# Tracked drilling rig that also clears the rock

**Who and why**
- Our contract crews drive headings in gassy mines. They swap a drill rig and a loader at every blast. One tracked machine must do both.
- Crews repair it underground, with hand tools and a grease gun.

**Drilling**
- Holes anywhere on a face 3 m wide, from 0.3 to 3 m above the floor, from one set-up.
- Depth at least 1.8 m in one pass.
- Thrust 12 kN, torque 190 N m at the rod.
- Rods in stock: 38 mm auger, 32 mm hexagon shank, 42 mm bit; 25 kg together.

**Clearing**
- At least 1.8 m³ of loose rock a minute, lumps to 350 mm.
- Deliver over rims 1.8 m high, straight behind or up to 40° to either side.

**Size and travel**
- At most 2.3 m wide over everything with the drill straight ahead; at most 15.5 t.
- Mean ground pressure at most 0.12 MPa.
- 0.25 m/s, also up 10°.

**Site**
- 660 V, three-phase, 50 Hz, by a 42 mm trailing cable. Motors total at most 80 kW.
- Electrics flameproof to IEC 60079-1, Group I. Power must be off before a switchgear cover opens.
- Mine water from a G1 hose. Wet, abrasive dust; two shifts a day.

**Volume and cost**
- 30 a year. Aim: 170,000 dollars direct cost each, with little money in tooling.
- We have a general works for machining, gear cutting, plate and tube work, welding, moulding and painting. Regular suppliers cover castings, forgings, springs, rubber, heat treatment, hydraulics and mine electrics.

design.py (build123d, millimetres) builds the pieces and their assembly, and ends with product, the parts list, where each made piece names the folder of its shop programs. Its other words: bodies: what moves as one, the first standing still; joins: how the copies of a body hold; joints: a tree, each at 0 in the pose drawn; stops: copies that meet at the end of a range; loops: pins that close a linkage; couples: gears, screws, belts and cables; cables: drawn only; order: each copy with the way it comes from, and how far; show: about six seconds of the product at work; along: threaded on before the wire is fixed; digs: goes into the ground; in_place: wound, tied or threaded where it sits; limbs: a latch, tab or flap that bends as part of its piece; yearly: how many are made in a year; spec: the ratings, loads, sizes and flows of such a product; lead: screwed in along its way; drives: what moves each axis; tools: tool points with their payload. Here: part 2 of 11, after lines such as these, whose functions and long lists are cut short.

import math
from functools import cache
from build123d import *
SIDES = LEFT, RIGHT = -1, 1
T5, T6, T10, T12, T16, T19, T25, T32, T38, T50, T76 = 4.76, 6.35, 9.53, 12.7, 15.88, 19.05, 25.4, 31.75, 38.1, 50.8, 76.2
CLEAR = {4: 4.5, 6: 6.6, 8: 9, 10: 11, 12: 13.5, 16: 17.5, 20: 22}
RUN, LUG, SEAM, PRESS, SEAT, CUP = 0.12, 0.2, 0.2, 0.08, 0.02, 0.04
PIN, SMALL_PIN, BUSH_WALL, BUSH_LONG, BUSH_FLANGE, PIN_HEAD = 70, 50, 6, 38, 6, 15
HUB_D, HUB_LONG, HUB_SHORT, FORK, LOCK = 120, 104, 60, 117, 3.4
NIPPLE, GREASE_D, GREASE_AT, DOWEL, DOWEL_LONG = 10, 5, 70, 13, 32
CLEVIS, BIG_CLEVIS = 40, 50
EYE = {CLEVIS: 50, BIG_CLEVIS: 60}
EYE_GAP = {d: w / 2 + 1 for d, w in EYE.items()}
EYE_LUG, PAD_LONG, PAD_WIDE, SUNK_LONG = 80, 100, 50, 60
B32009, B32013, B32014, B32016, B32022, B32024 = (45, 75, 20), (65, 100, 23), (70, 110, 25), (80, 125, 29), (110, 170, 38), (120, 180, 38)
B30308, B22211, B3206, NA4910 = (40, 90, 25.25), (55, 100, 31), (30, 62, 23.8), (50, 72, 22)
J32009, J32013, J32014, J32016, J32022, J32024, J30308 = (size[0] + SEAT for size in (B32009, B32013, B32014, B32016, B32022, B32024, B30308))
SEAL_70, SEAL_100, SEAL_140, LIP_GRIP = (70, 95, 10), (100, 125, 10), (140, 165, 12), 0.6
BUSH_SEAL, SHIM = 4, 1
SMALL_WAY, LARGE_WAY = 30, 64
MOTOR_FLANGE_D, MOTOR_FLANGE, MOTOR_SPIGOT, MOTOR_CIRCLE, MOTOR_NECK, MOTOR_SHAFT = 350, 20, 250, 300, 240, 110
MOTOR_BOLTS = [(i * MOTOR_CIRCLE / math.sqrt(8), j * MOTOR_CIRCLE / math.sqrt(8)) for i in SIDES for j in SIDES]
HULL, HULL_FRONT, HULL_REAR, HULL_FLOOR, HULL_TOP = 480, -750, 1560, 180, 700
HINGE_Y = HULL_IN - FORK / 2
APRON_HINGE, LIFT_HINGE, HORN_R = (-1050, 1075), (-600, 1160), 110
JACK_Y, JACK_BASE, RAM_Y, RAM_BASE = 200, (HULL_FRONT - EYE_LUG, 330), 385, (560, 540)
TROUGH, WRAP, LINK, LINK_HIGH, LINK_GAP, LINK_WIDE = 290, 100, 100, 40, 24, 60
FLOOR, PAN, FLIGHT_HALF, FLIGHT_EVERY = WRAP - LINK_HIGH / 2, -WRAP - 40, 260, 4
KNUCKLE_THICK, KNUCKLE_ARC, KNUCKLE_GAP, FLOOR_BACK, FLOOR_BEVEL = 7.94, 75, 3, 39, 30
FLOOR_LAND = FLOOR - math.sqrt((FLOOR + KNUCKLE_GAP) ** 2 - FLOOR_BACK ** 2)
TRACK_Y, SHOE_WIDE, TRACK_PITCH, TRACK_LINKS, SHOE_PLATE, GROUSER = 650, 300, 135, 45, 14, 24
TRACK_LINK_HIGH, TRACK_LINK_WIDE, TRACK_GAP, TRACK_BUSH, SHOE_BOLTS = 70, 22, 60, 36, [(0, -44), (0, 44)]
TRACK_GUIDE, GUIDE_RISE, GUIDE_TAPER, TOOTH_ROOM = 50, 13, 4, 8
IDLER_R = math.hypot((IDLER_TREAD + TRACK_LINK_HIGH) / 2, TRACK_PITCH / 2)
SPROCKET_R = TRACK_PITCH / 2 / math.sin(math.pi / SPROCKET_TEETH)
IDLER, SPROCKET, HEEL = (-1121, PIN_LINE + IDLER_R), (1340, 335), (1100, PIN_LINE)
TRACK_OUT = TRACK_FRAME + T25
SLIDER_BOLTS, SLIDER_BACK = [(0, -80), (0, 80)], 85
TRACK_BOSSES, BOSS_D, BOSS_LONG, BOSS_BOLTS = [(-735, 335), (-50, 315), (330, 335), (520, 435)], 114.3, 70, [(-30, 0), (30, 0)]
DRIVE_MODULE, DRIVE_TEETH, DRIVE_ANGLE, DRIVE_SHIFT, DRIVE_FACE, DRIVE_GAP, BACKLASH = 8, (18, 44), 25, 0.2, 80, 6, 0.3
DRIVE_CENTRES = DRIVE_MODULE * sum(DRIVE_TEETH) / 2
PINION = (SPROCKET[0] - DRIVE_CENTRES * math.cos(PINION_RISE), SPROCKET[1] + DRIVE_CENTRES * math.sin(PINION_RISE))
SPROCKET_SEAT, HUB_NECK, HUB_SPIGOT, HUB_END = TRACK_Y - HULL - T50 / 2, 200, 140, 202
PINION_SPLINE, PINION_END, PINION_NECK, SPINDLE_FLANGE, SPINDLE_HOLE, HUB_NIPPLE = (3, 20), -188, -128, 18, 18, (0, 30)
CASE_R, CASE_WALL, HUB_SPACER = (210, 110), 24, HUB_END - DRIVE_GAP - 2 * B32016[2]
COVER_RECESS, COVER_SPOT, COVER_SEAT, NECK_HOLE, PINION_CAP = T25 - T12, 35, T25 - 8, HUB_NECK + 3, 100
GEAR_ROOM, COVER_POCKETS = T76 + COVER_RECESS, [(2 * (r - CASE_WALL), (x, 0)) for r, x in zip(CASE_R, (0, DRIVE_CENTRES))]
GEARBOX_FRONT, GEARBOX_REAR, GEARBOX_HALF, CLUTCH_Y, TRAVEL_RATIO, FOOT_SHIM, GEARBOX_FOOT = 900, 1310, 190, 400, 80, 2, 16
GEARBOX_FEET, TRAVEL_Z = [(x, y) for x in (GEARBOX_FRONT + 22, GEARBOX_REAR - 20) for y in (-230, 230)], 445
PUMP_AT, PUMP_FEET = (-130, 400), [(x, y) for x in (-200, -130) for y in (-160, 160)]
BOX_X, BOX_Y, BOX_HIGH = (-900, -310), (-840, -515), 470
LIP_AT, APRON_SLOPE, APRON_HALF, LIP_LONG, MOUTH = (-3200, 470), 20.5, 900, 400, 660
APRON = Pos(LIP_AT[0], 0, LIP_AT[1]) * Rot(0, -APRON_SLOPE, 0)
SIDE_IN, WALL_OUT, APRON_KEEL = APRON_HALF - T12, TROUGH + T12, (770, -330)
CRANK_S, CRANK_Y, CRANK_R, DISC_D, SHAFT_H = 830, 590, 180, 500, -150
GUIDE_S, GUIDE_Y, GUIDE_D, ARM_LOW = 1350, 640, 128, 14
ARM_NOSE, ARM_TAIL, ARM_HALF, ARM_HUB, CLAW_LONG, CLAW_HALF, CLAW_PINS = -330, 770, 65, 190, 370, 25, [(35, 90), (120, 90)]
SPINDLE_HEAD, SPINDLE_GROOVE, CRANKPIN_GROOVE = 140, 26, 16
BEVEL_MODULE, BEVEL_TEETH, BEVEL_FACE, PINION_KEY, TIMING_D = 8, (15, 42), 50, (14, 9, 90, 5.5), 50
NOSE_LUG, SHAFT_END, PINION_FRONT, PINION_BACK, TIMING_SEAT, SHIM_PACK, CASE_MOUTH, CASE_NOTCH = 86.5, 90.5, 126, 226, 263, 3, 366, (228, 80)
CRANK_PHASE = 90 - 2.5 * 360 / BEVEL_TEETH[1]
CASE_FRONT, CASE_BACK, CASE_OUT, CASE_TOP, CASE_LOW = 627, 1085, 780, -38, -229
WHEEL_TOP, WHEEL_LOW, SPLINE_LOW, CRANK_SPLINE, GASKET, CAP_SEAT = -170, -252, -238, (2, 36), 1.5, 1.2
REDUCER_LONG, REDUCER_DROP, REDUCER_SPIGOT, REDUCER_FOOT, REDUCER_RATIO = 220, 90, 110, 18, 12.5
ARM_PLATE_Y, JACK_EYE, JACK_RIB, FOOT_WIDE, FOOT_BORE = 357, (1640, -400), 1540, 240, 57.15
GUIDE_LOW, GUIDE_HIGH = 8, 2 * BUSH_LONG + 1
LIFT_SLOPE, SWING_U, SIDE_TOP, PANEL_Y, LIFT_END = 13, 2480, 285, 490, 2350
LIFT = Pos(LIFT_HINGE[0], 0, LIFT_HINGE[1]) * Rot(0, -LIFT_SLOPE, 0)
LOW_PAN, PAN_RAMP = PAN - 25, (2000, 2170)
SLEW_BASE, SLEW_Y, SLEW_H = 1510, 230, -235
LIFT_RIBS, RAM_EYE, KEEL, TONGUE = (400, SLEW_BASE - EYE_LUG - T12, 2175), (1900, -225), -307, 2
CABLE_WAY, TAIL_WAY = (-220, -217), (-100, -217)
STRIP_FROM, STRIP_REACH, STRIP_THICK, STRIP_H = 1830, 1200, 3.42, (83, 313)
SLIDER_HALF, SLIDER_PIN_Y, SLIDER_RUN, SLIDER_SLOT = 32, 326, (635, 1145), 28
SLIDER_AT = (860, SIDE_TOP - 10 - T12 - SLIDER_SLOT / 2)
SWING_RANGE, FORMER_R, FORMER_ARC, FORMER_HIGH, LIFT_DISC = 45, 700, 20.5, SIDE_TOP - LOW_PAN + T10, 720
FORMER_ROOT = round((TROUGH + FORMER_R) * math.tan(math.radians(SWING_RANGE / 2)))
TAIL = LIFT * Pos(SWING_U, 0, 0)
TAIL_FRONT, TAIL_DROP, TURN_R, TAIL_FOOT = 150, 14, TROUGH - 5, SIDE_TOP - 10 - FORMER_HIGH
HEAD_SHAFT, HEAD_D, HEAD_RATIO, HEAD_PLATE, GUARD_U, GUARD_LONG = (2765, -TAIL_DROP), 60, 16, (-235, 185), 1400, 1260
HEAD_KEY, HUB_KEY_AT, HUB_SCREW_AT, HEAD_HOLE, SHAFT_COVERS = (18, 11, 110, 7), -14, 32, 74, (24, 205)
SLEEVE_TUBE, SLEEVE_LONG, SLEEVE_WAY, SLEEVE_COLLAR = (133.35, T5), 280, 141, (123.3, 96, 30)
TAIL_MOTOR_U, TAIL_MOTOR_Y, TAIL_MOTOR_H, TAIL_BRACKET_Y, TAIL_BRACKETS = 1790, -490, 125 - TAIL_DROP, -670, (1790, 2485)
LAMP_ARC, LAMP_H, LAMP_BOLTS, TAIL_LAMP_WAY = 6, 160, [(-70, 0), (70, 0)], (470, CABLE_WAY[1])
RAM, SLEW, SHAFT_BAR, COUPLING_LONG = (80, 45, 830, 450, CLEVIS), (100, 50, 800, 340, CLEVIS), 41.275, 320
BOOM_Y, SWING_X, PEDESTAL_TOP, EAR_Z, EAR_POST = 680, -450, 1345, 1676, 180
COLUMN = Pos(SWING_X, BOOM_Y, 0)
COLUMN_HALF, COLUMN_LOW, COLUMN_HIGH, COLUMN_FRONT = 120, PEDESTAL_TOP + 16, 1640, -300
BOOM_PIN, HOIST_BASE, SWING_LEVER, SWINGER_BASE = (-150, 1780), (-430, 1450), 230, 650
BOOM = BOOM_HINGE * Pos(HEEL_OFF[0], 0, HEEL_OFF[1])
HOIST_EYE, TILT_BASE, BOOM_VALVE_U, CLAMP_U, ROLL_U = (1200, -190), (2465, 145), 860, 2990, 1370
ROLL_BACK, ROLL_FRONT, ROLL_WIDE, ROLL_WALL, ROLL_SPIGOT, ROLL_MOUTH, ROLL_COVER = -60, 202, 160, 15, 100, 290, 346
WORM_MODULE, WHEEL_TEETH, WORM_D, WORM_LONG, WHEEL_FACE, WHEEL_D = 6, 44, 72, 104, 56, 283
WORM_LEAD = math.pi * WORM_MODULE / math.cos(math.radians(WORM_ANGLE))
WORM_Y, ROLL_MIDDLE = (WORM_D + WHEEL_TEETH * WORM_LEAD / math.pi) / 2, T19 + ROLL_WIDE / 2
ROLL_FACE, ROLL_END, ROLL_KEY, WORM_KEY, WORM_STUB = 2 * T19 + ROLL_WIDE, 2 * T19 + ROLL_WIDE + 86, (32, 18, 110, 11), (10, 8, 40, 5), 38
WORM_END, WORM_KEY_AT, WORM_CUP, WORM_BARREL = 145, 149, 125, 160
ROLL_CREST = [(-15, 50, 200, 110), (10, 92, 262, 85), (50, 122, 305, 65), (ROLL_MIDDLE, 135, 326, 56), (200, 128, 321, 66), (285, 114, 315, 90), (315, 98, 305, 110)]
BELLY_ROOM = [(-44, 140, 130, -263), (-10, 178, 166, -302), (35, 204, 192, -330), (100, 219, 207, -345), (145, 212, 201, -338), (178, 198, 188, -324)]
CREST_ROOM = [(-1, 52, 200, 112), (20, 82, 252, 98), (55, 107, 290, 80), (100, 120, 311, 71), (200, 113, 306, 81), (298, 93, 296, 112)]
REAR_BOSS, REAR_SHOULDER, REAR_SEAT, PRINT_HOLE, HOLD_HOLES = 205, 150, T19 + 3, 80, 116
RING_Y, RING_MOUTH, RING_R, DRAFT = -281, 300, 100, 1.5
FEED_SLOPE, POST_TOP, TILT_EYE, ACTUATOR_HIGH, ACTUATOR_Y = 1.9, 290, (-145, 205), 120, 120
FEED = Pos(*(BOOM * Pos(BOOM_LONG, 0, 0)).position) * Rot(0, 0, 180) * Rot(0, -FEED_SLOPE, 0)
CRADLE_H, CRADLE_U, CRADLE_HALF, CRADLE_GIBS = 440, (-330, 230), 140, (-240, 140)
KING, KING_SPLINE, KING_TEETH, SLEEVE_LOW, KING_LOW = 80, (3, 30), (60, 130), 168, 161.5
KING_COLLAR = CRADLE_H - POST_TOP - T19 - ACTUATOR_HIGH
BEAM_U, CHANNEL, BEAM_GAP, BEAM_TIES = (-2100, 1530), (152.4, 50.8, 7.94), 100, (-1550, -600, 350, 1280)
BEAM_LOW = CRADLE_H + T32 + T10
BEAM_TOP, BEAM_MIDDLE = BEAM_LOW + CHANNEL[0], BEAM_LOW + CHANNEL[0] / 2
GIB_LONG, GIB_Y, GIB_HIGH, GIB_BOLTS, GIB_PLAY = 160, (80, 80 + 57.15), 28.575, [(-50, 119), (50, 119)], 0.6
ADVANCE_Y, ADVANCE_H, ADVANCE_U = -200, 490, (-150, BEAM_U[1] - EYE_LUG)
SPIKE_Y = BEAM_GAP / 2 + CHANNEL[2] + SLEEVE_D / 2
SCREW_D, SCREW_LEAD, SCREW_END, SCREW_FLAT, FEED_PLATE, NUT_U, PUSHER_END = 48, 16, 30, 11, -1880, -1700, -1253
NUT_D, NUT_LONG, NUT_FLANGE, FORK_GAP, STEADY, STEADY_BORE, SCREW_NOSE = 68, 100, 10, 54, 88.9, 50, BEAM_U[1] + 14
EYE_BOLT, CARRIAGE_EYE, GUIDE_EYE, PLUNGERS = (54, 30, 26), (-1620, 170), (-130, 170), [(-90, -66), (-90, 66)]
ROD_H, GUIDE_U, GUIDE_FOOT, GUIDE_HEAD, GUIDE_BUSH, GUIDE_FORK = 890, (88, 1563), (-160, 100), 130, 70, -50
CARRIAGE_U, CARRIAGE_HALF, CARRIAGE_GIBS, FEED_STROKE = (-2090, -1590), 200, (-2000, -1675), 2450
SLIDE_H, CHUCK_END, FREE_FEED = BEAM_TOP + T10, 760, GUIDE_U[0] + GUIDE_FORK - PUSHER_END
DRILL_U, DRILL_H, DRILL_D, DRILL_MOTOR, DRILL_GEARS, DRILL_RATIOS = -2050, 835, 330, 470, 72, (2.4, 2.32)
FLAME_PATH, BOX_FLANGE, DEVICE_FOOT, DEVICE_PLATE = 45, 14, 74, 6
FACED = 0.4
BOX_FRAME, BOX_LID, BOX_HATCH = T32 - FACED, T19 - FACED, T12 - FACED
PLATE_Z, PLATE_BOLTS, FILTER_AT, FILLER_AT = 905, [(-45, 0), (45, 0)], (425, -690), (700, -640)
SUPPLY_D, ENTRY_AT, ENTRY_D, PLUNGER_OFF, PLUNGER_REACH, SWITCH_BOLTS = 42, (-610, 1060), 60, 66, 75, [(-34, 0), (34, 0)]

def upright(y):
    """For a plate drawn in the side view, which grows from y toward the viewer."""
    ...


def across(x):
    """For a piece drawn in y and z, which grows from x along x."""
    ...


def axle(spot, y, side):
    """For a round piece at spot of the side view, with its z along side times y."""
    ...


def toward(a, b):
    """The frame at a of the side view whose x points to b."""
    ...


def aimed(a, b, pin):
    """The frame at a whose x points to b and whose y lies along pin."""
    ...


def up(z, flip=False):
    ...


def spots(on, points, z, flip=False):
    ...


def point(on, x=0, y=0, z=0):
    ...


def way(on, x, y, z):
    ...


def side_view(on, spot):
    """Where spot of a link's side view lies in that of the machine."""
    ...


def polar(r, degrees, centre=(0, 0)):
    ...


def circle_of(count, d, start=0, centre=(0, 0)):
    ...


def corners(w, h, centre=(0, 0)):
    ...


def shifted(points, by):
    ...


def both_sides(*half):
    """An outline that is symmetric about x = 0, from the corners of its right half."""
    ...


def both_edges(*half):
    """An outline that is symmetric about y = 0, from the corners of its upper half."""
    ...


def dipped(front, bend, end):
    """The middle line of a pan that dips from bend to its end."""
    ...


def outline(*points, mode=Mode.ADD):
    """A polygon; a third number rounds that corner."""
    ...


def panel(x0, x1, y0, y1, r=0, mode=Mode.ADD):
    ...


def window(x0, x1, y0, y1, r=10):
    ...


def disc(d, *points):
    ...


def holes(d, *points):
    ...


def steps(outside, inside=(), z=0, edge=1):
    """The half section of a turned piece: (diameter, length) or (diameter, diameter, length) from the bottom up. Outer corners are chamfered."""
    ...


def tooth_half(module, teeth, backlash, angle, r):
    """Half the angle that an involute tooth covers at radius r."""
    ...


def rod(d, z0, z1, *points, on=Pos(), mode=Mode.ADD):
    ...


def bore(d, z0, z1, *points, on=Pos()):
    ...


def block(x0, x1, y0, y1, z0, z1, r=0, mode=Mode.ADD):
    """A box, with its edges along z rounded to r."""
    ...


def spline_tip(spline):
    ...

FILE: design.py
def fork_width(d):
    return 2 * (EYE_GAP[d] + T19)


def clevis_pin(d):
    with BuildPart() as part:
        with BuildSketch(Plane.XZ):
            steps([(d + 15, 8), (d - 0.1, fork_width(d) + 0.1), (d - 3, 1.6), (d - 0.1, 10)], z=-8, edge=0)
        revolve(axis=Axis.Z)
        chamfer([part.edges().sort_by(Axis.Z)[k] for k in (0, -1)], 2)
    return part.part


def spiral_ring(d):
    with BuildPart() as part:
        rod(d + 7, 0, 1.5)
        bore(d - 3, 0, 1.5)
    return part.part


def barrel(size, turn=0, gland=45):
    """A cylinder's barrel with its base eye at the origin and its load-holding lock, turned about it by turn; size is (bore, rod, closed length, stroke, pin)."""
    piston, stem, closed, stroke, pin = size
    neck, outside = pin + 12, 1.15 * piston + 6
    end = neck + stroke + 70 + gland
    with BuildPart() as part:
        rod(2 * pin, -EYE[pin] / 2, EYE[pin] / 2, on=upright(0))
        block(0, neck, -EYE[pin] / 2, EYE[pin] / 2, -0.55 * pin, 0.55 * pin)
        rod(outside, neck, end, on=across(0))
        rod(outside + 10, end - 40, end, on=across(0))
        with Locations(Rot(turn, 0, 0)):
            block(neck + 50, neck + 130, -28, 28, piston / 2, outside / 2 + 34, 6)
        bore(piston, neck + 20, neck + stroke + 70, on=across(0))
        bore(stem + 0.2, neck + stroke, closed, on=across(0))
        bore(pin, -pin, pin, on=upright(0))
    return part.part


def piston_rod(size):
    """The piston and rod, with the rod's eye at the origin."""
    piston, stem, closed, stroke, pin = size
    end = pin + 32 - closed
    with BuildPart() as part:
        rod(2 * pin, -EYE[pin] / 2, EYE[pin] / 2, on=upright(0))
        rod(min(stem, EYE[pin] - 2), -pin - 14, 0, on=across(0))
        rod(stem, end, -pin - 12, on=across(0))
        rod(piston - 0.2, end, end + 50, on=across(0))
        bore(pin, -pin, pin, on=upright(0))
    return part.part


def cylinder(base, tip, pin=(0, 1, 0)):
    """The places of a cylinder's barrel and rod."""
    at = aimed(base, tip, pin)
    return at, at * Pos((tip - base).length, 0, 0)


def clevis(at, side, d=CLEVIS):
    """The place of the pin through the eye at at, with its head on that side."""
    return at * axle((0, 0), side * (EYE_GAP[d] + T19), -side)


def keeper(at, side, d=CLEVIS):
    return clevis(at, side, d) * up(fork_width(d) + 0.15)


def motor_frame(size, ribs=0):
    """A flange motor's frame behind z = 0, with the room for its rotor and a terminal box on +x."""
    d, length, shaft, key = size
    with BuildPart() as part:
        rod(MOTOR_FLANGE_D, -MOTOR_FLANGE, 0)
        with BuildSketch(Plane.XZ):
            steps([(d - 60, d - 10, 25), (d - 10, 110), (d - 24, length - 255), (d - 6, 30), (MOTOR_NECK, 90), (MOTOR_SPIGOT, 4)], z=-length)
        revolve(axis=Axis.Z)
        for k in range(ribs):
            if (k + 0.5) * 360 / ribs % 90 != 45:
                with Locations(Rot(0, 0, (k + 0.5) * 360 / ribs) * Pos(d / 2 - 10, 0, -length / 2 - 8)):
                    Box(20, 6, length - 255)
        block(d / 2 - 30, d / 2 + 70, -60, 60, -length + 140, -length + 290, 12)
        bore(d / 2 + 2, -length + 120, -90)
        bore(shaft + 0.2, -length + 50, 4)
        bore(18.5, -MOTOR_FLANGE, 0, *MOTOR_BOLTS)
    return part.part


def motor_rotor(size):
    """Rotor and shaft, with the shaft's key."""
    d, length, shaft, key = size
    with BuildPart() as part:
        rod(shaft, -length + 51, MOTOR_SHAFT)
        rod(d / 2, -length + 121, -91)
        block(0, shaft / 2 + 3, -key / 2, key / 2, 20, MOTOR_SHAFT)
    return part.part


def motor_socket(size, on=Pos()):
    """The keyed bore in a hub that takes a motor's shaft."""
    bore(size[2], 0, MOTOR_SHAFT + 2, on=on)
    with Locations(on * Pos(size[2] / 4 + 1.7, 0, MOTOR_SHAFT / 2 + 1)):
        Box(size[2] / 2 + 3.4, size[3], MOTOR_SHAFT + 2, mode=Mode.SUBTRACT)


def motor_pad(on):
    """The recess and threads in a case that a motor is flanged to; z of on points into the case."""
    bore(MOTOR_SPIGOT + 0.1, 0, 5, on=on)
    bore(16, 0, 30, *MOTOR_BOLTS, on=on)


# The track


def top_run():
    """The frame on the pin line of the track's upper run, where it leaves the idler."""
    slope = math.atan2(SPROCKET[1] - IDLER[1], SPROCKET[0] - IDLER[0]) + math.asin((SPROCKET_R - IDLER_R) / math.dist(SPROCKET, IDLER))
    x, z = polar(IDLER_R, 90 + math.degrees(slope), IDLER)
    return Pos(x, 0, z) * Rot(0, -math.degrees(slope), 0), math.degrees(slope)


@cache
def track_pins():
    """The pins of one track, a pitch apart: from the heel up round the sprocket, forward round the idler, and back along the floor."""
    rise = math.degrees(math.atan2(SPROCKET[1] - HEEL[1], SPROCKET[0] - HEEL[0]) - math.asin(SPROCKET_R / math.dist(SPROCKET, HEEL)))
    arc = lambda centre, r, a, b: [polar(r, a + (b - a) * k / 200, centre) for k in range(201)]
    path = [HEEL, *arc(SPROCKET, SPROCKET_R, rise - 90, 90 + top_run()[1]), *arc(IDLER, IDLER_R, 90 + top_run()[1], 270), HEEL]
    pins = [Vector(*HEEL)]
    for a, b in zip(path, path[1:]):
        a, b = Vector(*a), Vector(*b)
        while len(pins) < TRACK_LINKS and (b - pins[-1]).length >= TRACK_PITCH:
            along, off = (b - a).normalized(), a - pins[-1]
            pins.append(a + along * (math.sqrt(TRACK_PITCH ** 2 - off.cross(along).Z ** 2) - off.dot(along)))
    return [(p.X, p.Y) for p in pins]


def track_links(side):
    """The frame in the middle of each link; its -z points outward."""
    pins = track_pins()
    return [Pos(0, side * TRACK_Y, 0) * toward(a, b) * Pos(math.dist(a, b) / 2, 0, 0) for a, b in zip(pins, pins[1:] + pins[:1])]


def track_flange(tread):
    """The steps of the flange that runs between the chain's rails."""
    top = tread + 2 * GUIDE_RISE
    return [(tread, top, GUIDE_TAPER), (top, TRACK_GUIDE - 2 * GUIDE_TAPER), (top, tread, GUIDE_TAPER)]


def chain_links(pins):
    """The frame in the middle of each link of a chain that is drawn anticlockwise in x and y; its -y points outward."""
    return [Pos((a[0] + b[0]) / 2, (a[1] + b[1]) / 2) * Rot(0, 0, math.degrees(math.atan2(b[1] - a[1], b[0] - a[0]))) for a, b in zip(pins, pins[1:])]


def shoe_seats():
    """On the outer face of each link of the track chain; z points inward."""
    pins = track_pins()
    return [link * Pos(0, -TRACK_LINK_HIGH / 2) * Rot(-90, 0, 0) for link in chain_links(pins + pins[:1])]


def final_drive(side, spot):
    """The frame on the hull's outside at a shaft of the final drive: z outward, x toward the other shaft."""
    other = PINION if spot == SPROCKET else SPROCKET
    return Location(Plane((spot[0], side * HULL, spot[1]), (other[0] - spot[0], 0, other[1] - spot[1]), (0, side, 0)))


def sprocket_turn(side):
    """How far the sprocket is turned, so that a tooth stands in the middle of a link."""
    link = (final_drive(side, SPROCKET).inverse() * track_links(side)[4]).position
    return math.degrees(math.atan2(link.Y, link.X))


def sprocket_hub(side):
    return final_drive(side, SPROCKET) * Rot(0, 0, sprocket_turn(side))


def drive_pinion(side):
    return final_drive(side, PINION) * Rot(0, 0, (180 - sprocket_turn(side) * DRIVE_TEETH[1]) / DRIVE_TEETH[0])


def track_frame(side):
    return Pos(0, side * TRACK_Y, 0)


def track_axle(side, spot, stack=0):
    """At the head of an axle, which points inward; stack is what lies between that head and the track frame."""
    return axle(spot, side * (TRACK_Y + TRACK_OUT + stack), -side)


def take_ups(side):
    """On both faces of a track frame, at the back of the idler's sliders: y outward, z to the rear."""
    return [Location(Plane((IDLER[0] + SLIDER_BACK, side * TRACK_Y + s * TRACK_OUT, IDLER[1]), (0, 0, -s), (1, 0, 0))) for s in SIDES]


def track_bosses(side, z=0):
    """On the axis of each boss, z out from the track frame's face."""
    return [axle(spot, side * (TRACK_Y + TRACK_OUT + z), side) for spot in TRACK_BOSSES]


def track_bracket(corners, *bosses):
    with BuildPart() as part:
        with BuildSketch():
            outline(*((*corner, 15) for corner in corners))
            disc(BOSS_D + 10, *bosses)
            holes(CLEAR[16], *(spot for boss in bosses for spot in shifted(BOSS_BOLTS, boss)))
        extrude(amount=T12)
    return part.part


def pinion_blank():
    with BuildPart() as part:
        with BuildSketch(Plane.XZ):
            steps([(spline_tip(PINION_SPLINE), -40 - PINION_END), (J32014, 41), (82, DRIVE_GAP - 1), (DRIVE_MODULE * (DRIVE_TEETH[0] + 2 + 2 * DRIVE_SHIFT), DRIVE_FACE),
                   (56, GEAR_ROOM + 2 - DRIVE_GAP - DRIVE_FACE), (J32009, B32009[2])], z=PINION_END)
        revolve(axis=Axis.Z)
    return part.part


def hub_blank():
    with BuildPart() as part:
        with BuildSketch(Plane.XZ):
            steps([(DRIVE_MODULE * (DRIVE_TEETH[1] + 2 - 2 * DRIVE_SHIFT), DRIVE_FACE), (HUB_NECK, SPROCKET_SEAT - DRIVE_FACE - DRIVE_GAP), (HUB_SPIGOT, HUB_END - SPROCKET_SEAT)],
                  [(B32016[1] - CUP, B32016[2]), (114.3, HUB_SPACER), (B32016[1] - CUP, B32016[2])], z=DRIVE_GAP)
        revolve(axis=Axis.Z)
    return part.part


def case_outline(grow):
    """The pear shape of a final drive's case, about the sprocket's axis."""
    reach, (big, small) = DRIVE_CENTRES, (r + grow for r in CASE_R)
    lean = math.degrees(math.acos((big - small) / reach))
    edges = [Edge.make_three_point_arc(polar(big, lean), (-big, 0), polar(big, -lean)),
             Edge.make_three_point_arc(polar(small, -lean, (reach, 0)), (reach + small, 0), polar(small, lean, (reach, 0))),
             *(Edge.make_line(polar(big, a), polar(small, a, (reach, 0))) for a in (-lean, lean))]
    return Face(Wire(edges))


def cover_blank():
    with BuildPart() as part:
        with BuildSketch():
            add(case_outline(0))
            holes(NECK_HOLE)
        extrude(amount=T25)
    return part.part


CASE_BOLTS = [polar(CASE_R[0] - CASE_WALL / 2, a) for a in (-160, -115, -70, 70, 115, 160)] + [polar(CASE_R[1] - CASE_WALL / 2, a, (DRIVE_CENTRES, 0)) for a in (-55, 0, 55)]
CASE_DOWELS = [polar(CASE_R[1] - CASE_WALL / 2, a, (DRIVE_CENTRES, 0)) for a in (-28, 28)]
SPINDLE_BOLTS, SPROCKET_BOLTS, SPROCKET_DOWELS = circle_of(6, 136, 30), circle_of(8, 172, 22.5), circle_of(4, 172)
TOP_RUN, FIXED = top_run()[0], toward(APRON_HINGE, LIFT_HINGE)
FIXED_LONG = math.dist(APRON_HINGE, LIFT_HINGE)
FIXED_PAN = dipped(45, FIXED_LONG - 150, FIXED_LONG + 60)
TRAVEL_MOTOR = Pos(0, 0, TRAVEL_Z) * across(GEARBOX_FRONT)
PUMP_MOTOR = Pos(0, 0, PUMP_AT[1]) * across(PUMP_AT[0])


# The apron

HINGE_ON_APRON = side_view(APRON.inverse(), APRON_HINGE)
APRON_RUN = toward((CRANK_S, SHAFT_H), HINGE_ON_APRON)
APRON_RUN_LONG = math.dist((CRANK_S, SHAFT_H), HINGE_ON_APRON)
# The chain climbs from the foot roller to the floor on a ramp; a boot goes round the flights' path, from the pan up to the deck's edge
RAMP_EDGE, RAMP_ANGLE, RAMP_R, BOOT_END = (56, 58), 6, 1500, 30
RAMP_TOP = RAMP_EDGE[0] + (FLOOR - RAMP_EDGE[1]) / math.tan(math.radians(RAMP_ANGLE))
BOOT_EDGE = side_view(APRON_RUN.inverse(), (MOUTH, -T19))
BOOT_LEAN = math.degrees(math.atan2(BOOT_EDGE[1], BOOT_EDGE[0]) + math.acos(-PAN / math.hypot(*BOOT_EDGE)))
BOOT = [(BOOT_END, PAN - T10 / 2), ((PAN - T10 / 2) * math.tan(math.radians(270 - BOOT_LEAN) / 2), PAN - T10 / 2), polar(T10 / 2, BOOT_LEAN, BOOT_EDGE)]
APRON_PAN = dipped(BOOT_END, APRON_RUN_LONG - 190, APRON_RUN_LONG + 15)
REDUCER_BOLTS, COVER_BOLTS, COVER_DOWELS, CAP_BOLTS = corners(344, 170), circle_of(8, 400, 22.5), circle_of(4, 400, 45), circle_of(4, 118, 45)
CASE_FACE = CASE_BACK + T19 - FACED
NOSE, FOOT_SHAFT = toward((45, -T19), APRON_KEEL), APRON * Location(Plane((CRANK_S, 0, SHAFT_H), (0, 0, 1), (0, 1, 0)))
SOLE_LONG = 770
FOOT_D = 2 * (WRAP * math.cos(math.pi / 6) - LINK_HIGH / 2) - 0.4
FOOT_NIPPLE, GUIDE_NIPPLE = up(60) * across(FOOT_D / 2), up(GUIDE_LOW + GUIDE_HIGH / 2) * across(GUIDE_D / 2)
ARM_NIPPLE = Pos(0, ARM_LOW + ARM_HUB / 2, ARM_HUB / 2 + 10)
COLLARS, COLLAR_SCREW = [FOOT_SHAFT * up(0, flip) * up(FOOT_WIDE / 2 + BUSH_FLANGE + 0.5) for flip in (False, True)], up(9) * across(TIMING_D / 2)


def crank_seat(side):
    return APRON * Pos(CRANK_S, side * CRANK_Y)


def cap_seats(side):
    """On the side of a gear case, and under its lower bearing; z points outward."""
    return APRON * axle((CRANK_S, SHAFT_H), side * (CASE_OUT + T12), side), crank_seat(side) * up(WHEEL_LOW - 50, True)


def crank(side):
    """The cranks stand half a turn apart."""
    return crank_seat(side) * Rot(0, 0, 90 + side * (90 - CRANK_PHASE))


def guide(side):
    return APRON * Pos(GUIDE_S, side * GUIDE_Y)


def arm(side):
    """On the crankpin, with x toward the guide roller."""
    pin = point(crank(side), CRANK_R)
    return Location(Plane(pin, guide(side).position - pin, way(APRON, 0, 0, 1)))


def claw(side):
    return arm(side) * Pos(ARM_NOSE, 0) * upright(0)


def timing_pinion(side):
    return crank_seat(side) * Location(Plane((0, 0, SHAFT_H), (0, 0, -1), (0, -side, 0)))


def input_pinion(side):
    return crank_seat(side) * Location(Plane((0, 0, SHAFT_H), (0, 0, 1), (1, 0, 0)))


def pinions():
    """The two on the timing shaft, then the two on the reducers."""
    return [place(side) for place in (timing_pinion, input_pinion) for side in SIDES]


def nose_seats(side):
    """On the inner face of both lugs of a gear case, on the pinions' axes; x points to the deck."""
    return [timing_pinion(side) * Rot(0, 0, 180) * up(NOSE_LUG), input_pinion(side) * up(NOSE_LUG)]


def arm_reducer(side):
    return APRON * Pos(0, side * CRANK_Y, SHAFT_H) * across(CASE_FACE)


REDUCER_INPUT = Pos(0, -REDUCER_DROP, REDUCER_LONG) * Rot(180, 0, 0)


def arm_motor(side):
    return arm_reducer(side) * REDUCER_INPUT * Rot(0, 0, 90)


def jack(side):
    return cylinder(Vector(JACK_BASE[0], side * JACK_Y, JACK_BASE[1]), point(APRON, JACK_EYE[0], side * JACK_Y, JACK_EYE[1]))


def back_plate(line):
    (s0, y0), (s1, y1) = line
    return APRON * Pos(s0, y0) * Rot(0, 0, math.degrees(math.atan2(y1 - y0, s1 - s0))) * upright(T16 * (y0 < 0))


def spindle_blank():
    with BuildPart() as part:
        with BuildSketch(Plane.XZ):
            steps([(SPINDLE_HEAD - 2 * SPINDLE_GROOVE, SPINDLE_HEAD, SPINDLE_GROOVE), (SPINDLE_HEAD, T32 - SPINDLE_GROOVE), (SEAL_100[0], 45 - SHIM - T32),
                   (J32016, B32016[2] + SHIM + 1), (78, -WHEEL_TOP - 46 - B32016[2]), (spline_tip(CRANK_SPLINE), WHEEL_TOP - SPLINE_LOW - 1), (J32013, SPLINE_LOW - WHEEL_LOW + B32013[2])])
        revolve(axis=Axis.Z)
    return part.part


def bevel_cone(teeth, mate):
    """The pitch cone's half angle and length; the apex is the origin and the cone opens along +z."""
    return math.atan2(teeth, mate), BEVEL_MODULE * math.hypot(teeth, mate) / 2


def bevel_spot(teeth, mate, height, end):
    """(r, z) of a spot at height over the pitch cone, at the large end (0) or the small end (1) of the teeth."""
    angle, length = bevel_cone(teeth, mate)
    f = 1 - end * BEVEL_FACE / length
    return f * (length * math.sin(angle) + height * math.cos(angle)), f * (length * math.cos(angle) - height * math.sin(angle))


def bevel_teeth(teeth, mate):
    """Straight bevel teeth, lofted toward the apex; one stands on +x."""
    angle, length = bevel_cone(teeth, mate)
    virtual = teeth / math.cos(angle)
    pitch_r = BEVEL_MODULE * virtual / 2
    flank = [(r * math.cos(a) - pitch_r, r * math.sin(a)) for k in (-1.5, -0.6, 0, 0.5, 1) for r in [pitch_r + k * BEVEL_MODULE] for a in [tooth_half(BEVEL_MODULE, virtual, 0.5, math.radians(20), r)]]
    large = [Vector(r, w, z) for h, w in flank + [(h, -w) for h, w in flank[::-1]] for r, z in [bevel_spot(teeth, mate, h, 0)]]
    tooth = Solid.make_loft([Wire.make_polygon([p * f for p in large]) for f in (0.998, 1.002 - BEVEL_FACE / length)], ruled=True)
    return [Rot(0, 0, 360 * k / teeth) * tooth for k in range(teeth)]


# The conveyor

HEAD_BOLTS, FLANGE_UNIT_BOLTS, HEAD_REDUCER_BOLTS = corners(220, 220), corners(143, 143), corners(300, 90)
TAIL_PAN = dipped(TAIL_FRONT, HEAD_SHAFT[0] - 205, HEAD_SHAFT[0] - 20)
# One shaft hinges the lifting trough, and draws out to the right through the pedestal; each hub is greased from above
LIFT_SHAFT, HINGE_NIPPLE = axle(LIFT_HINGE, HULL, LEFT), across(HUB_D / 2)
LIFT_HUBS = [LIFT * upright(side * HINGE_Y) * Rot(0, 0, 100) for side in SIDES]
APRON_HUBS, TILT_HUB = [Pos(APRON_HINGE[0], 0, APRON_HINGE[1]) * upright(side * HINGE_Y) * Rot(0, 0, -120) for side in SIDES], FEED * upright(0) * Rot(0, 0, -45)
TAIL_MOTOR = TAIL * Pos(0, TAIL_MOTOR_Y, TAIL_MOTOR_H) * across(TAIL_MOTOR_U) * Rot(0, 0, -90)
HEAD_AXIS = TAIL * axle(HEAD_SHAFT, 0, LEFT)
TAIL_HUBS, TAIL_PINS = [TAIL * up(KEEL + BUSH_FLANGE), TAIL * up(TONGUE - BUSH_FLANGE - 1, True)], [TAIL * up(KEEL - T38), TAIL * up(TONGUE + T38, True)]
WORM_Z, HEAD_KEY_AT, REDUCER_U = -TAIL_MOTOR_Y - WALL_OUT - T19, -TAIL_MOTOR_Y, HEAD_SHAFT[0] - TAIL_MOTOR_U
COUPLING_AT = REDUCER_U - 140 - COUPLING_LONG
SHAFT_PINS, COLLAR_AT = (235, COUPLING_AT + 35, REDUCER_U - 175), {LEFT: 283, RIGHT: 59}
HUB_SCREW = up(HUB_SCREW_AT) * Pos(0, HEAD_D / 2) * Rot(-90, 0, 0)
TAIL_DRIVE = TAIL * Pos(0, TAIL_MOTOR_Y, TAIL_MOTOR_H)
LAMP_PAD = TAIL * Pos(FORMER_ROOT, -TROUGH - FORMER_R) * Rot(0, 0, LAMP_ARC) * axle((0, LAMP_H), FORMER_R - T12 - 0.5, LEFT) * Rot(0, 0, 90)
TAIL_LAMP_SEAT = LAMP_PAD * Pos(0, 0, T19)
SLEEVE_SEAT, SLEEVE_PAD = TAIL_DRIVE * Location(Plane((HEAD_SHAFT[0] - 125, 0, 0), (0, -1, 0), (-1, 0, 0))), Location(Plane((-125, 125, WORM_Z), (0, 0, 1), (-1, 0, 0)))
SLEEVE_BOLTS = [Rot(0, 0, turn) * up(SLEEVE_COLLAR[2] / 2) * across(SLEEVE_TUBE[0] / 2) for turn in (0, 90)]
SLIDER_PINS = [TAIL * Pos(SLIDER_AT[0], side * SLIDER_PIN_Y, SIDE_TOP - 10 - DOWEL_LONG / 2) for side in SIDES]
STRIPS = [LIFT * axle((0, sum(STRIP_H) / 2), side * (TROUGH - T6 - STRIP_THICK), side) for side in SIDES]


def head_seat(side):
    """On the outer face of a take-up plate."""
    return TAIL * axle(HEAD_SHAFT, side * (WALL_OUT + T19), side)


def head_take_up(side):
    """On the outer face of a tail wall, at the front of the take-up plate: y outward, z to the front."""
    return HEAD_RUN * Location(Plane((HEAD_PLATE[0], side * WALL_OUT, 0), (0, 0, side), (-1, 0, 0)))


def set_screw(side):
    """On the head shaft's surface, under the collar at that side's end; z points outward."""
    return up(COLLAR_AT[side]) * Pos(0, HEAD_D / 2) * Rot(-90, 0, 0)


@cache
def make_sunk_screw():
    """M12, with the top of its head on z = 0."""
    with BuildPart() as part:
        with BuildSketch(Plane.XZ):
            steps([(12, SUNK_LONG - 7.44), (12, 26.88, 7.44)], z=-SUNK_LONG, edge=0)
        revolve(axis=Axis.Z)
        with BuildSketch():
            RegularPolygon(4, 6, major_radius=False)
        extrude(amount=-4.5, mode=Mode.SUBTRACT)
    return part.part


def cross_hole(z):
    bore(12, -60, 60, on=up(z) * Rot(90, 0, 0))


def ram(side):
    return cylinder(Vector(RAM_BASE[0], side * RAM_Y, RAM_BASE[1]), point(LIFT, RAM_EYE[0], side * RAM_Y, RAM_EYE[1]))


SLEW_AT = cylinder(point(LIFT, SLEW_BASE, SLEW_Y, SLEW_H), point(TAIL, 0, SLEW_Y, SLEW_H), way(LIFT, 0, 0, -1))


def strand(start, links, h):
    return [(start + LINK * k, h) for k in range(links + 1)]


# The pins of the chain's lengths, anticlockwise, each on the body that carries it; each starts with a flight, and inner links bridge the hinges
FOOT_CHAIN = strand(0, 14, WRAP)[::-1] + [polar(WRAP, a) for a in (150, 210)] + strand(0, 14, -WRAP)

TAIL_CHAIN = strand(-2800, 28, -WRAP) + [polar(WRAP, a) for a in (-30, 30)] + strand(-2300, 23, WRAP)[::-1] + strand(-2800, 4, WRAP + TAIL_DROP)[::-1]
SHORT_CHAIN, LONG_CHAIN, SHORT_START, LONG_START = strand(0, 3, 0), strand(0, 23, 0), {WRAP: 93, -WRAP: 105}, 42
FOOT_RUN, HEAD_RUN = APRON * APRON_RUN, TAIL * Pos(HEAD_SHAFT[0], 0, HEAD_SHAFT[1])


def straight_run(on, start, pins, h):
    """A straight length of chain on the strand at h; the upper strand runs the other way round."""
    return on * Pos(start + pins[-1][0] * (h > 0), 0, h) * Rot(0, 180 * (h > 0), 0)


def loader_chain(pins, bare=()):
    """Outer and inner links by turns, with a flight on every fourth link. The pins at bare, which the sprocket's teeth push, are left undrawn"""
    # The upright pins, on which the links follow the tail's swing, are left undrawn
    plate, links = (LINK_WIDE - LINK_GAP) / 4, chain_links(pins)
    with BuildPart() as part:
        for layer in (0, 1):
            with BuildSketch(Plane.XY.offset(LINK_GAP / 2 + layer * plate), Plane.XY.offset(-LINK_GAP / 2 - (layer + 1) * plate)):
                with Locations(*links[1 - layer::2]):
                    SlotCenterToCenter(LINK, LINK_HIGH - 0.4 * (1 - layer))
            extrude(amount=plate)
        rod(20, -LINK_WIDE / 2 - 3, LINK_WIDE / 2 + 3, *(p for p in pins if p not in bare))
        with BuildSketch(*(Plane(link * Location(Plane((0, 0, 0), (0, 0, 1), (1, 0, 0)))) for link in links[::FLIGHT_EVERY])):
            for side in SIDES:
                root, tip = side * (LINK_WIDE / 2 - 1), side * FLIGHT_HALF
                outline((root, 1 - LINK_HIGH / 2), (tip, 1 - LINK_HIGH / 2, 15), (tip, -PAN - WRAP, 15), (root, -PAN - WRAP))
        extrude(amount=T38 / 2, both=True)
    return part.part


def flared(root, end, far):
    """The plan of a plate between the walls from far, and between two formers from their root to end."""
    wide = TROUGH + FORMER_R - math.sqrt(FORMER_R ** 2 - (end - root) ** 2)
    outline(*both_edges((far, TROUGH), (root, TROUGH), (end, wide)))
    holes(2 * FORMER_R, (root, TROUGH + FORMER_R), (root, -TROUGH - FORMER_R))


def formers(low, way):
    """Left and right, with the foot at low above the swing pin; way is -1 on the lifting trough and 1 on the tail."""
    return [TAIL * Pos(way * FORMER_ROOT, side * (TROUGH + FORMER_R), low) * Rot(0, 0, -90 * side - FORMER_ARC * (side * way > 0)) for side in SIDES]


def slider_slot():
    window(SLIDER_RUN[0] - SLIDER_HALF - 10, SLIDER_RUN[1] + SLIDER_HALF + 10, SLIDER_AT[1] - SLIDER_SLOT / 2, SLIDER_AT[1] + SLIDER_SLOT / 2, 6)


def lapping_floor(front, hinge, half):
    """A floor whose end is bevelled underneath, to lap over the knuckle at hinge; front holds the corners of its other end, from the top down."""
    end, rise = hinge - FLOOR_BACK, T12 - FLOOR_LAND
    with BuildPart() as part:
        with BuildSketch(Plane.XZ):
            outline(*front, (end - rise / math.tan(math.radians(FLOOR_BEVEL)), 0), (end, rise), (end, T12))
        extrude(amount=half, both=True)
    return part.part


def lift_rib(low, notched=False):
    """The notched one stands round the formers."""
    inner = TROUGH + FORMER_R - math.sqrt((FORMER_R - T12) ** 2 - (LIFT_RIBS[2] + T12 - SWING_U + FORMER_ROOT) ** 2) if notched else WALL_OUT
    with BuildPart() as part:
        with BuildSketch():
            outline(*both_sides((inner, (LOW_PAN if notched else PAN) - T10), (inner, SIDE_TOP), (PANEL_Y, SIDE_TOP), (PANEL_Y, 0), (440, -150), (TROUGH, low)))
            if low < CABLE_WAY[1] - 60:
                holes(LARGE_WAY, CABLE_WAY)
            if notched:
                window(SLEW_Y - 90, SLEW_Y + 35, low - 20, SLEW_H + 30)
        extrude(amount=T12)
    return part.part


# The boom

ROLL, UPPER_U = BOOM * across(ROLL_U), ROLL_U + ROLL_END + T25
WORM_AXIS, LAMP_FLOOR = Location(Plane((0, WORM_Y, ROLL_MIDDLE), (0, 1, 0), (1, 0, 0))), Pos(0, RING_Y, ROLL_FRONT - 4) * Rot(0, 0, 90)
WORM, ROLL_NIPPLE, RING_WAY = ROLL * WORM_AXIS, Pos(0, ROLL_CREST[-1][2] - 55, ROLL_CREST[-1][0]), LAMP_FLOOR * Pos(0, 55, 28) * Rot(-90, 0, 0)
ROLL_SHAFT, KING_PIN = ROLL * up(ROLL_END, True), FEED * up(CRADLE_H, True)
ROLL_BOLTS, FLANGE_BOLTS, FLANGE_DOWELS, WORM_BOLTS = circle_of(10, (ROLL_MOUTH + ROLL_COVER) / 2), circle_of(8, 215, 22.5), circle_of(4, 215, 45), circle_of(6, 108)
ACTUATOR_BOLTS, ACTUATOR_DOWELS, FEED_MOTOR_BOLTS, VALVE_BOLTS = corners(190, 170, (0, -15)), [(-100, 0), (100, 0)], corners(70, 110), corners(170, 0)[1:3]
DRILL = FEED * Pos(0, 0, DRILL_H) * across(DRILL_U)
DRILL_BOLTS = corners(220, 2 * CARRIAGE_HALF - 36, (DRILL_U + 170, 0))
SCREW = FEED * Pos(0, 0, BEAM_MIDDLE) * across(0)
NUT_SEAT, STEADY_SEAT = SCREW * up(NUT_U - T25 / 2), SCREW * up(GUIDE_U[0] + GUIDE_FORK + T19)
COLUMN_HUBS, COLUMN_PIN = [COLUMN * up(PEDESTAL_TOP + BUSH_FLANGE), COLUMN * up(EAR_Z - BUSH_FLANGE - 1, True)], COLUMN * up(EAR_Z + T19, True)
LAYSHAFT, SPINDLE = DRILL * Pos(0, -DRILL_GEARS), DRILL * Pos(0, ROD_H - DRILL_H)
ROPE_EYES = FEED * Pos(*CARRIAGE_EYE, SLIDE_H + T19), FEED * Pos(GUIDE_U[0] + GUIDE_EYE[0], GUIDE_EYE[1], SLIDE_H + T12)
BOOM_LAMP, WORM_WAY = ROLL * LAMP_FLOOR, list(way(WORM, 0, 0, 1))
SWINGER_Z = COLUMN_LOW + T19 + EYE_GAP[CLEVIS]
SWINGER_AT = cylinder(point(COLUMN, SWINGER_BASE, SWING_LEVER, SWINGER_Z), point(COLUMN, 0, SWING_LEVER, SWINGER_Z), (0, 0, 1))
HOIST_AT = cylinder(point(BOOM, HOIST_EYE[0], 0, HOIST_EYE[1]), point(COLUMN, HOIST_BASE[0], 0, HOIST_BASE[1]), (0, -1, 0))
TILTER_AT = cylinder(point(BOOM, TILT_BASE[0], 0, TILT_BASE[1]), point(FEED, TILT_EYE[0], 0, TILT_EYE[1]), (0, -1, 0))
ADVANCE_AT = cylinder(*(point(FEED, u, ADVANCE_Y, ADVANCE_H) for u in ADVANCE_U), way(FEED, 0, 0, 1))


def gibs(us, on_top):
    """Gibs round both edges of the beam's upper or lower flanges."""
    return [FEED * Pos(u, 0, SLIDE_H if on_top else BEAM_LOW - T10) * Rot(0, 0, turn) * Rot(0, 180 * on_top, 0) for u in us for turn in (0, 180)]


def gib_bolts(us, z, flip=False):
    return spots(FEED, gib_holes(us), z, flip)


def gib_holes(us):
    return [(u + x, side * y) for u in us for side in (-1, 1) for x, y in GIB_BOLTS]


def rod_guide(k):
    """On the underside of a guide's foot, below its head."""
    return FEED * Pos(GUIDE_U[k], 0, SLIDE_H)


def guide_head(k):
    return FEED * Pos(0, 0, ROD_H) * across(GUIDE_U[k])


def spikes(u):
    return [SCREW * Pos(side * SPIKE_Y, 0, u) for side in SIDES]


def guide_foot(front, sliding=False):
    with BuildPart() as part:
        with BuildSketch():
            outline(*both_edges((front, 60, 15), (GUIDE_FOOT[1] - 30, CRADLE_HALF), (GUIDE_FOOT[0], CRADLE_HALF, 15)))
            if sliding:
                panel(GUIDE_FOOT[0], GUIDE_EYE[0] + 25, 0, GUIDE_EYE[1] + 25, 15)
                holes(12, GUIDE_EYE)
                holes(16, *PLUNGERS)
            holes(CLEAR[12], *gib_holes([GUIDE_FORK]))
        extrude(amount=T12)
    return part.part


def guide_gusset(reach):
    with BuildPart() as part:
        with BuildSketch():
            outline((T16 / 2, T12), (reach, T12), (reach, T12 + 12), (GUIDE_HEAD / 2 - 8, ROD_H - SLIDE_H - GUIDE_HEAD / 2), (T16 / 2, ROD_H - SLIDE_H - GUIDE_HEAD / 2))
        extrude(amount=T38)
    return part.part


def screw_fork(low, thick, thread, bolts):
    """Hangs between the channels and straddles the lead screw."""
    with BuildPart() as part:
        with BuildSketch():
            outline(*both_sides((FORK_GAP / 2, FORK_GAP / 2, 20), (FORK_GAP / 2, low), (BEAM_GAP / 2 - 4, low), (BEAM_GAP / 2 - 4, SLIDE_H - BEAM_MIDDLE)))
            holes(thread, *bolts)
        extrude(amount=thick)
    return part.part


def lean(length):
    return length * math.tan(math.radians(DRAFT))


def ovals(sections):
    """A loft through oval sections: (z, half width, top, bottom)."""
    loft([Pos(0, (top + bottom) / 2, z) * Face(Wire([Edge.make_ellipse(half, (top - bottom) / 2)])) for z, half, top, bottom in sections])


def lamp_pod(less, front):
    """The round pod behind the lamp's ring, which runs out into the belly; less is taken off its radius."""
    waist = RING_R + lean(RING_MOUTH - ROLL_MIDDLE) - less
    with BuildSketch(mode=Mode.PRIVATE) as half:
        outline((0, less), (waist - 60, less), (waist - 4, 55, 60), (waist, ROLL_MIDDLE), (waist - lean(front - ROLL_MIDDLE), front), (0, front))
    revolve(Pos(0, RING_Y) * (Plane.XZ * half.sketch_local), Axis((0, RING_Y, 0), (0, 0, 1)))


@cache
def roll_room():
    """What the core leaves free in the roll housing."""
    with BuildPart() as part:
        ovals(CREST_ROOM[:4])
        ovals(CREST_ROOM[3:])
        bore(ROLL_COVER + 10 + 2 * ROLL_WALL, BELLY_ROOM[-1][0], ROLL_END + T25)
        ovals(BELLY_ROOM)
        lamp_pod(ROLL_WALL, BELLY_ROOM[-1][0])
        for side in SIDES:
            bore(WORM_BARREL, side * 104, side * 240, on=WORM_AXIS)
            rod(WORM_CUP + 10, side * (WORM_END - 6), side * 240, on=WORM_AXIS)
        rod(WORM_CUP + SEAM, -WORM_END, WORM_END, on=WORM_AXIS)
        rod(ROLL_MOUTH + 4, REAR_SEAT + B32022[2], BELLY_ROOM[-1][0])
        bore(REAR_BOSS, ROLL_BACK, REAR_SEAT + B32022[2])
        rod(REAR_BOSS - 40, BELLY_ROOM[0][0], REAR_SEAT - 12)
        rod(REAR_SHOULDER, 0, ROLL_MIDDLE)
    return part.part


def worm_blank():
    with BuildPart() as part:
        with BuildSketch(Plane.XZ):
            root, tip = WORM_D - 2.5 * WORM_MODULE - 1, WORM_D + 2 * WORM_MODULE
            slope = (tip - root) / 2
            steps([(J30308, B30308[2]), (root, 100 - WORM_LONG / 2 - slope), (root, tip, slope), (tip, WORM_LONG), (tip, root, slope), (root, 100 - WORM_LONG / 2 - slope),
                   (J30308, B30308[2]), (WORM_STUB, 45)], z=-100 - B30308[2])
        revolve(axis=Axis.Z)
    return part.part


def worm_groove(r):
    """Half the width of the worm's groove at radius r."""
    return WORM_LEAD / 4 + BACKLASH + (r - WORM_D / 2) * math.tan(math.radians(20))


def king_blank():
    with BuildPart() as part:
        with BuildSketch(Plane.XZ):
            steps([(90, T12), (130, KING_COLLAR), (spline_tip(KING_SPLINE), KING_TEETH[1] - KING_COLLAR), (KING - RUN, CRADLE_H - KING_LOW - KING_TEETH[1])], z=-T12)
        revolve(axis=Axis.Z)
    return part.part


def wheel_gap(z):
    """The section at z of the gap that the worm's thread sweeps out of its wheel; a tooth stands on +x."""
    pitch_r, tip = WORM_Y - WORM_D / 2, WORM_D / 2 + 1.25 * WORM_MODULE
    floor = WORM_Y - math.sqrt(tip ** 2 - z ** 2)

    def flank(r, side):
        angles = []
        for y in (floor + (r - floor) * k / 60 for k in range(61)):
            half = WORM_LEAD / 4 + BACKLASH - (math.hypot(WORM_Y - y, z) - WORM_D / 2) * math.tan(math.radians(20))
            thread = WORM_LEAD * math.atan2(z, WORM_Y - y) / (2 * math.pi) + side * half
            x = math.sqrt(max(0, r * r - y * y))
            angles += [side * (math.atan2(s * x, y) - (s * x - thread) / pitch_r) for s in SIDES]
        return Vector(*polar(r, math.degrees(side * max(angles)) + 180 / WHEEL_TEETH), z)

    left, right = ([flank(floor + 0.1 + (WHEEL_D / 2 + 1 - floor) * k / 5, side) for k in range(6)] for side in SIDES)
    return Wire([Edge.make_spline(left), Edge.make_line(left[-1], right[-1]), Edge.make_spline(right[::-1]), Edge.make_line(right[0], left[0])])


# Switchgear and hydraulics

BOX_LOW = HULL_TOP + T12
BOX_TOP = HULL_TOP + BOX_HIGH
BOX_MIDDLE = (sum(BOX_X) / 2, (BOX_LOW + BOX_TOP) / 2)
CHASSIS_Y = BOX_Y[1] - 2 * T19 - T6
LID_BOLTS = ([(BOX_X[0] + 12 + (BOX_X[1] - BOX_X[0] - 24) * k / 6, z) for k in range(7) for z in (BOX_LOW + 18, BOX_TOP - 12)]
             + [(x, BOX_LOW + 18 + (BOX_TOP - BOX_LOW - 30) * k / 5) for k in range(1, 5) for x in (BOX_X[0] + 12, BOX_X[1] - 12)])
HATCH_BOLTS = [(BOX_X[0] + 45 + (BOX_X[1] - BOX_X[0] - 90) * k / 5, y) for k in range(6) for y in (BOX_Y[0] + 35, BOX_Y[1] - 45)]
GLANDS, FRONT_GLANDS = [(y, z) for z in (790, 880, 970, 1060) for y in (-610, -700, -790) if (y, z) != ENTRY_AT], [(-610, 900)]
BOX_FACE, CHASSIS = upright(BOX_Y[0] - BOX_FRAME), Pos(BOX_MIDDLE[0], 0, BOX_MIDDLE[1]) * upright(CHASSIS_Y + T6)
RATING_PLATE = Pos(BOX_MIDDLE[0], 0, PLATE_Z) * upright(BOX_Y[0] - BOX_FRAME - BOX_LID)
FILTER_BOLTS, FOOT_BOLTS = circle_of(3, 112, 90), [(0, -DEVICE_FOOT), (0, DEVICE_FOOT)]
CONTACTORS = [CHASSIS * Pos(58 * (k - 2.5), -87, T6) for k in range(6)]
ISOLATOR, TRANSFORMER, TERMINALS = (CHASSIS * Pos(x, 87, T6) for x in (-135, -25, 90))
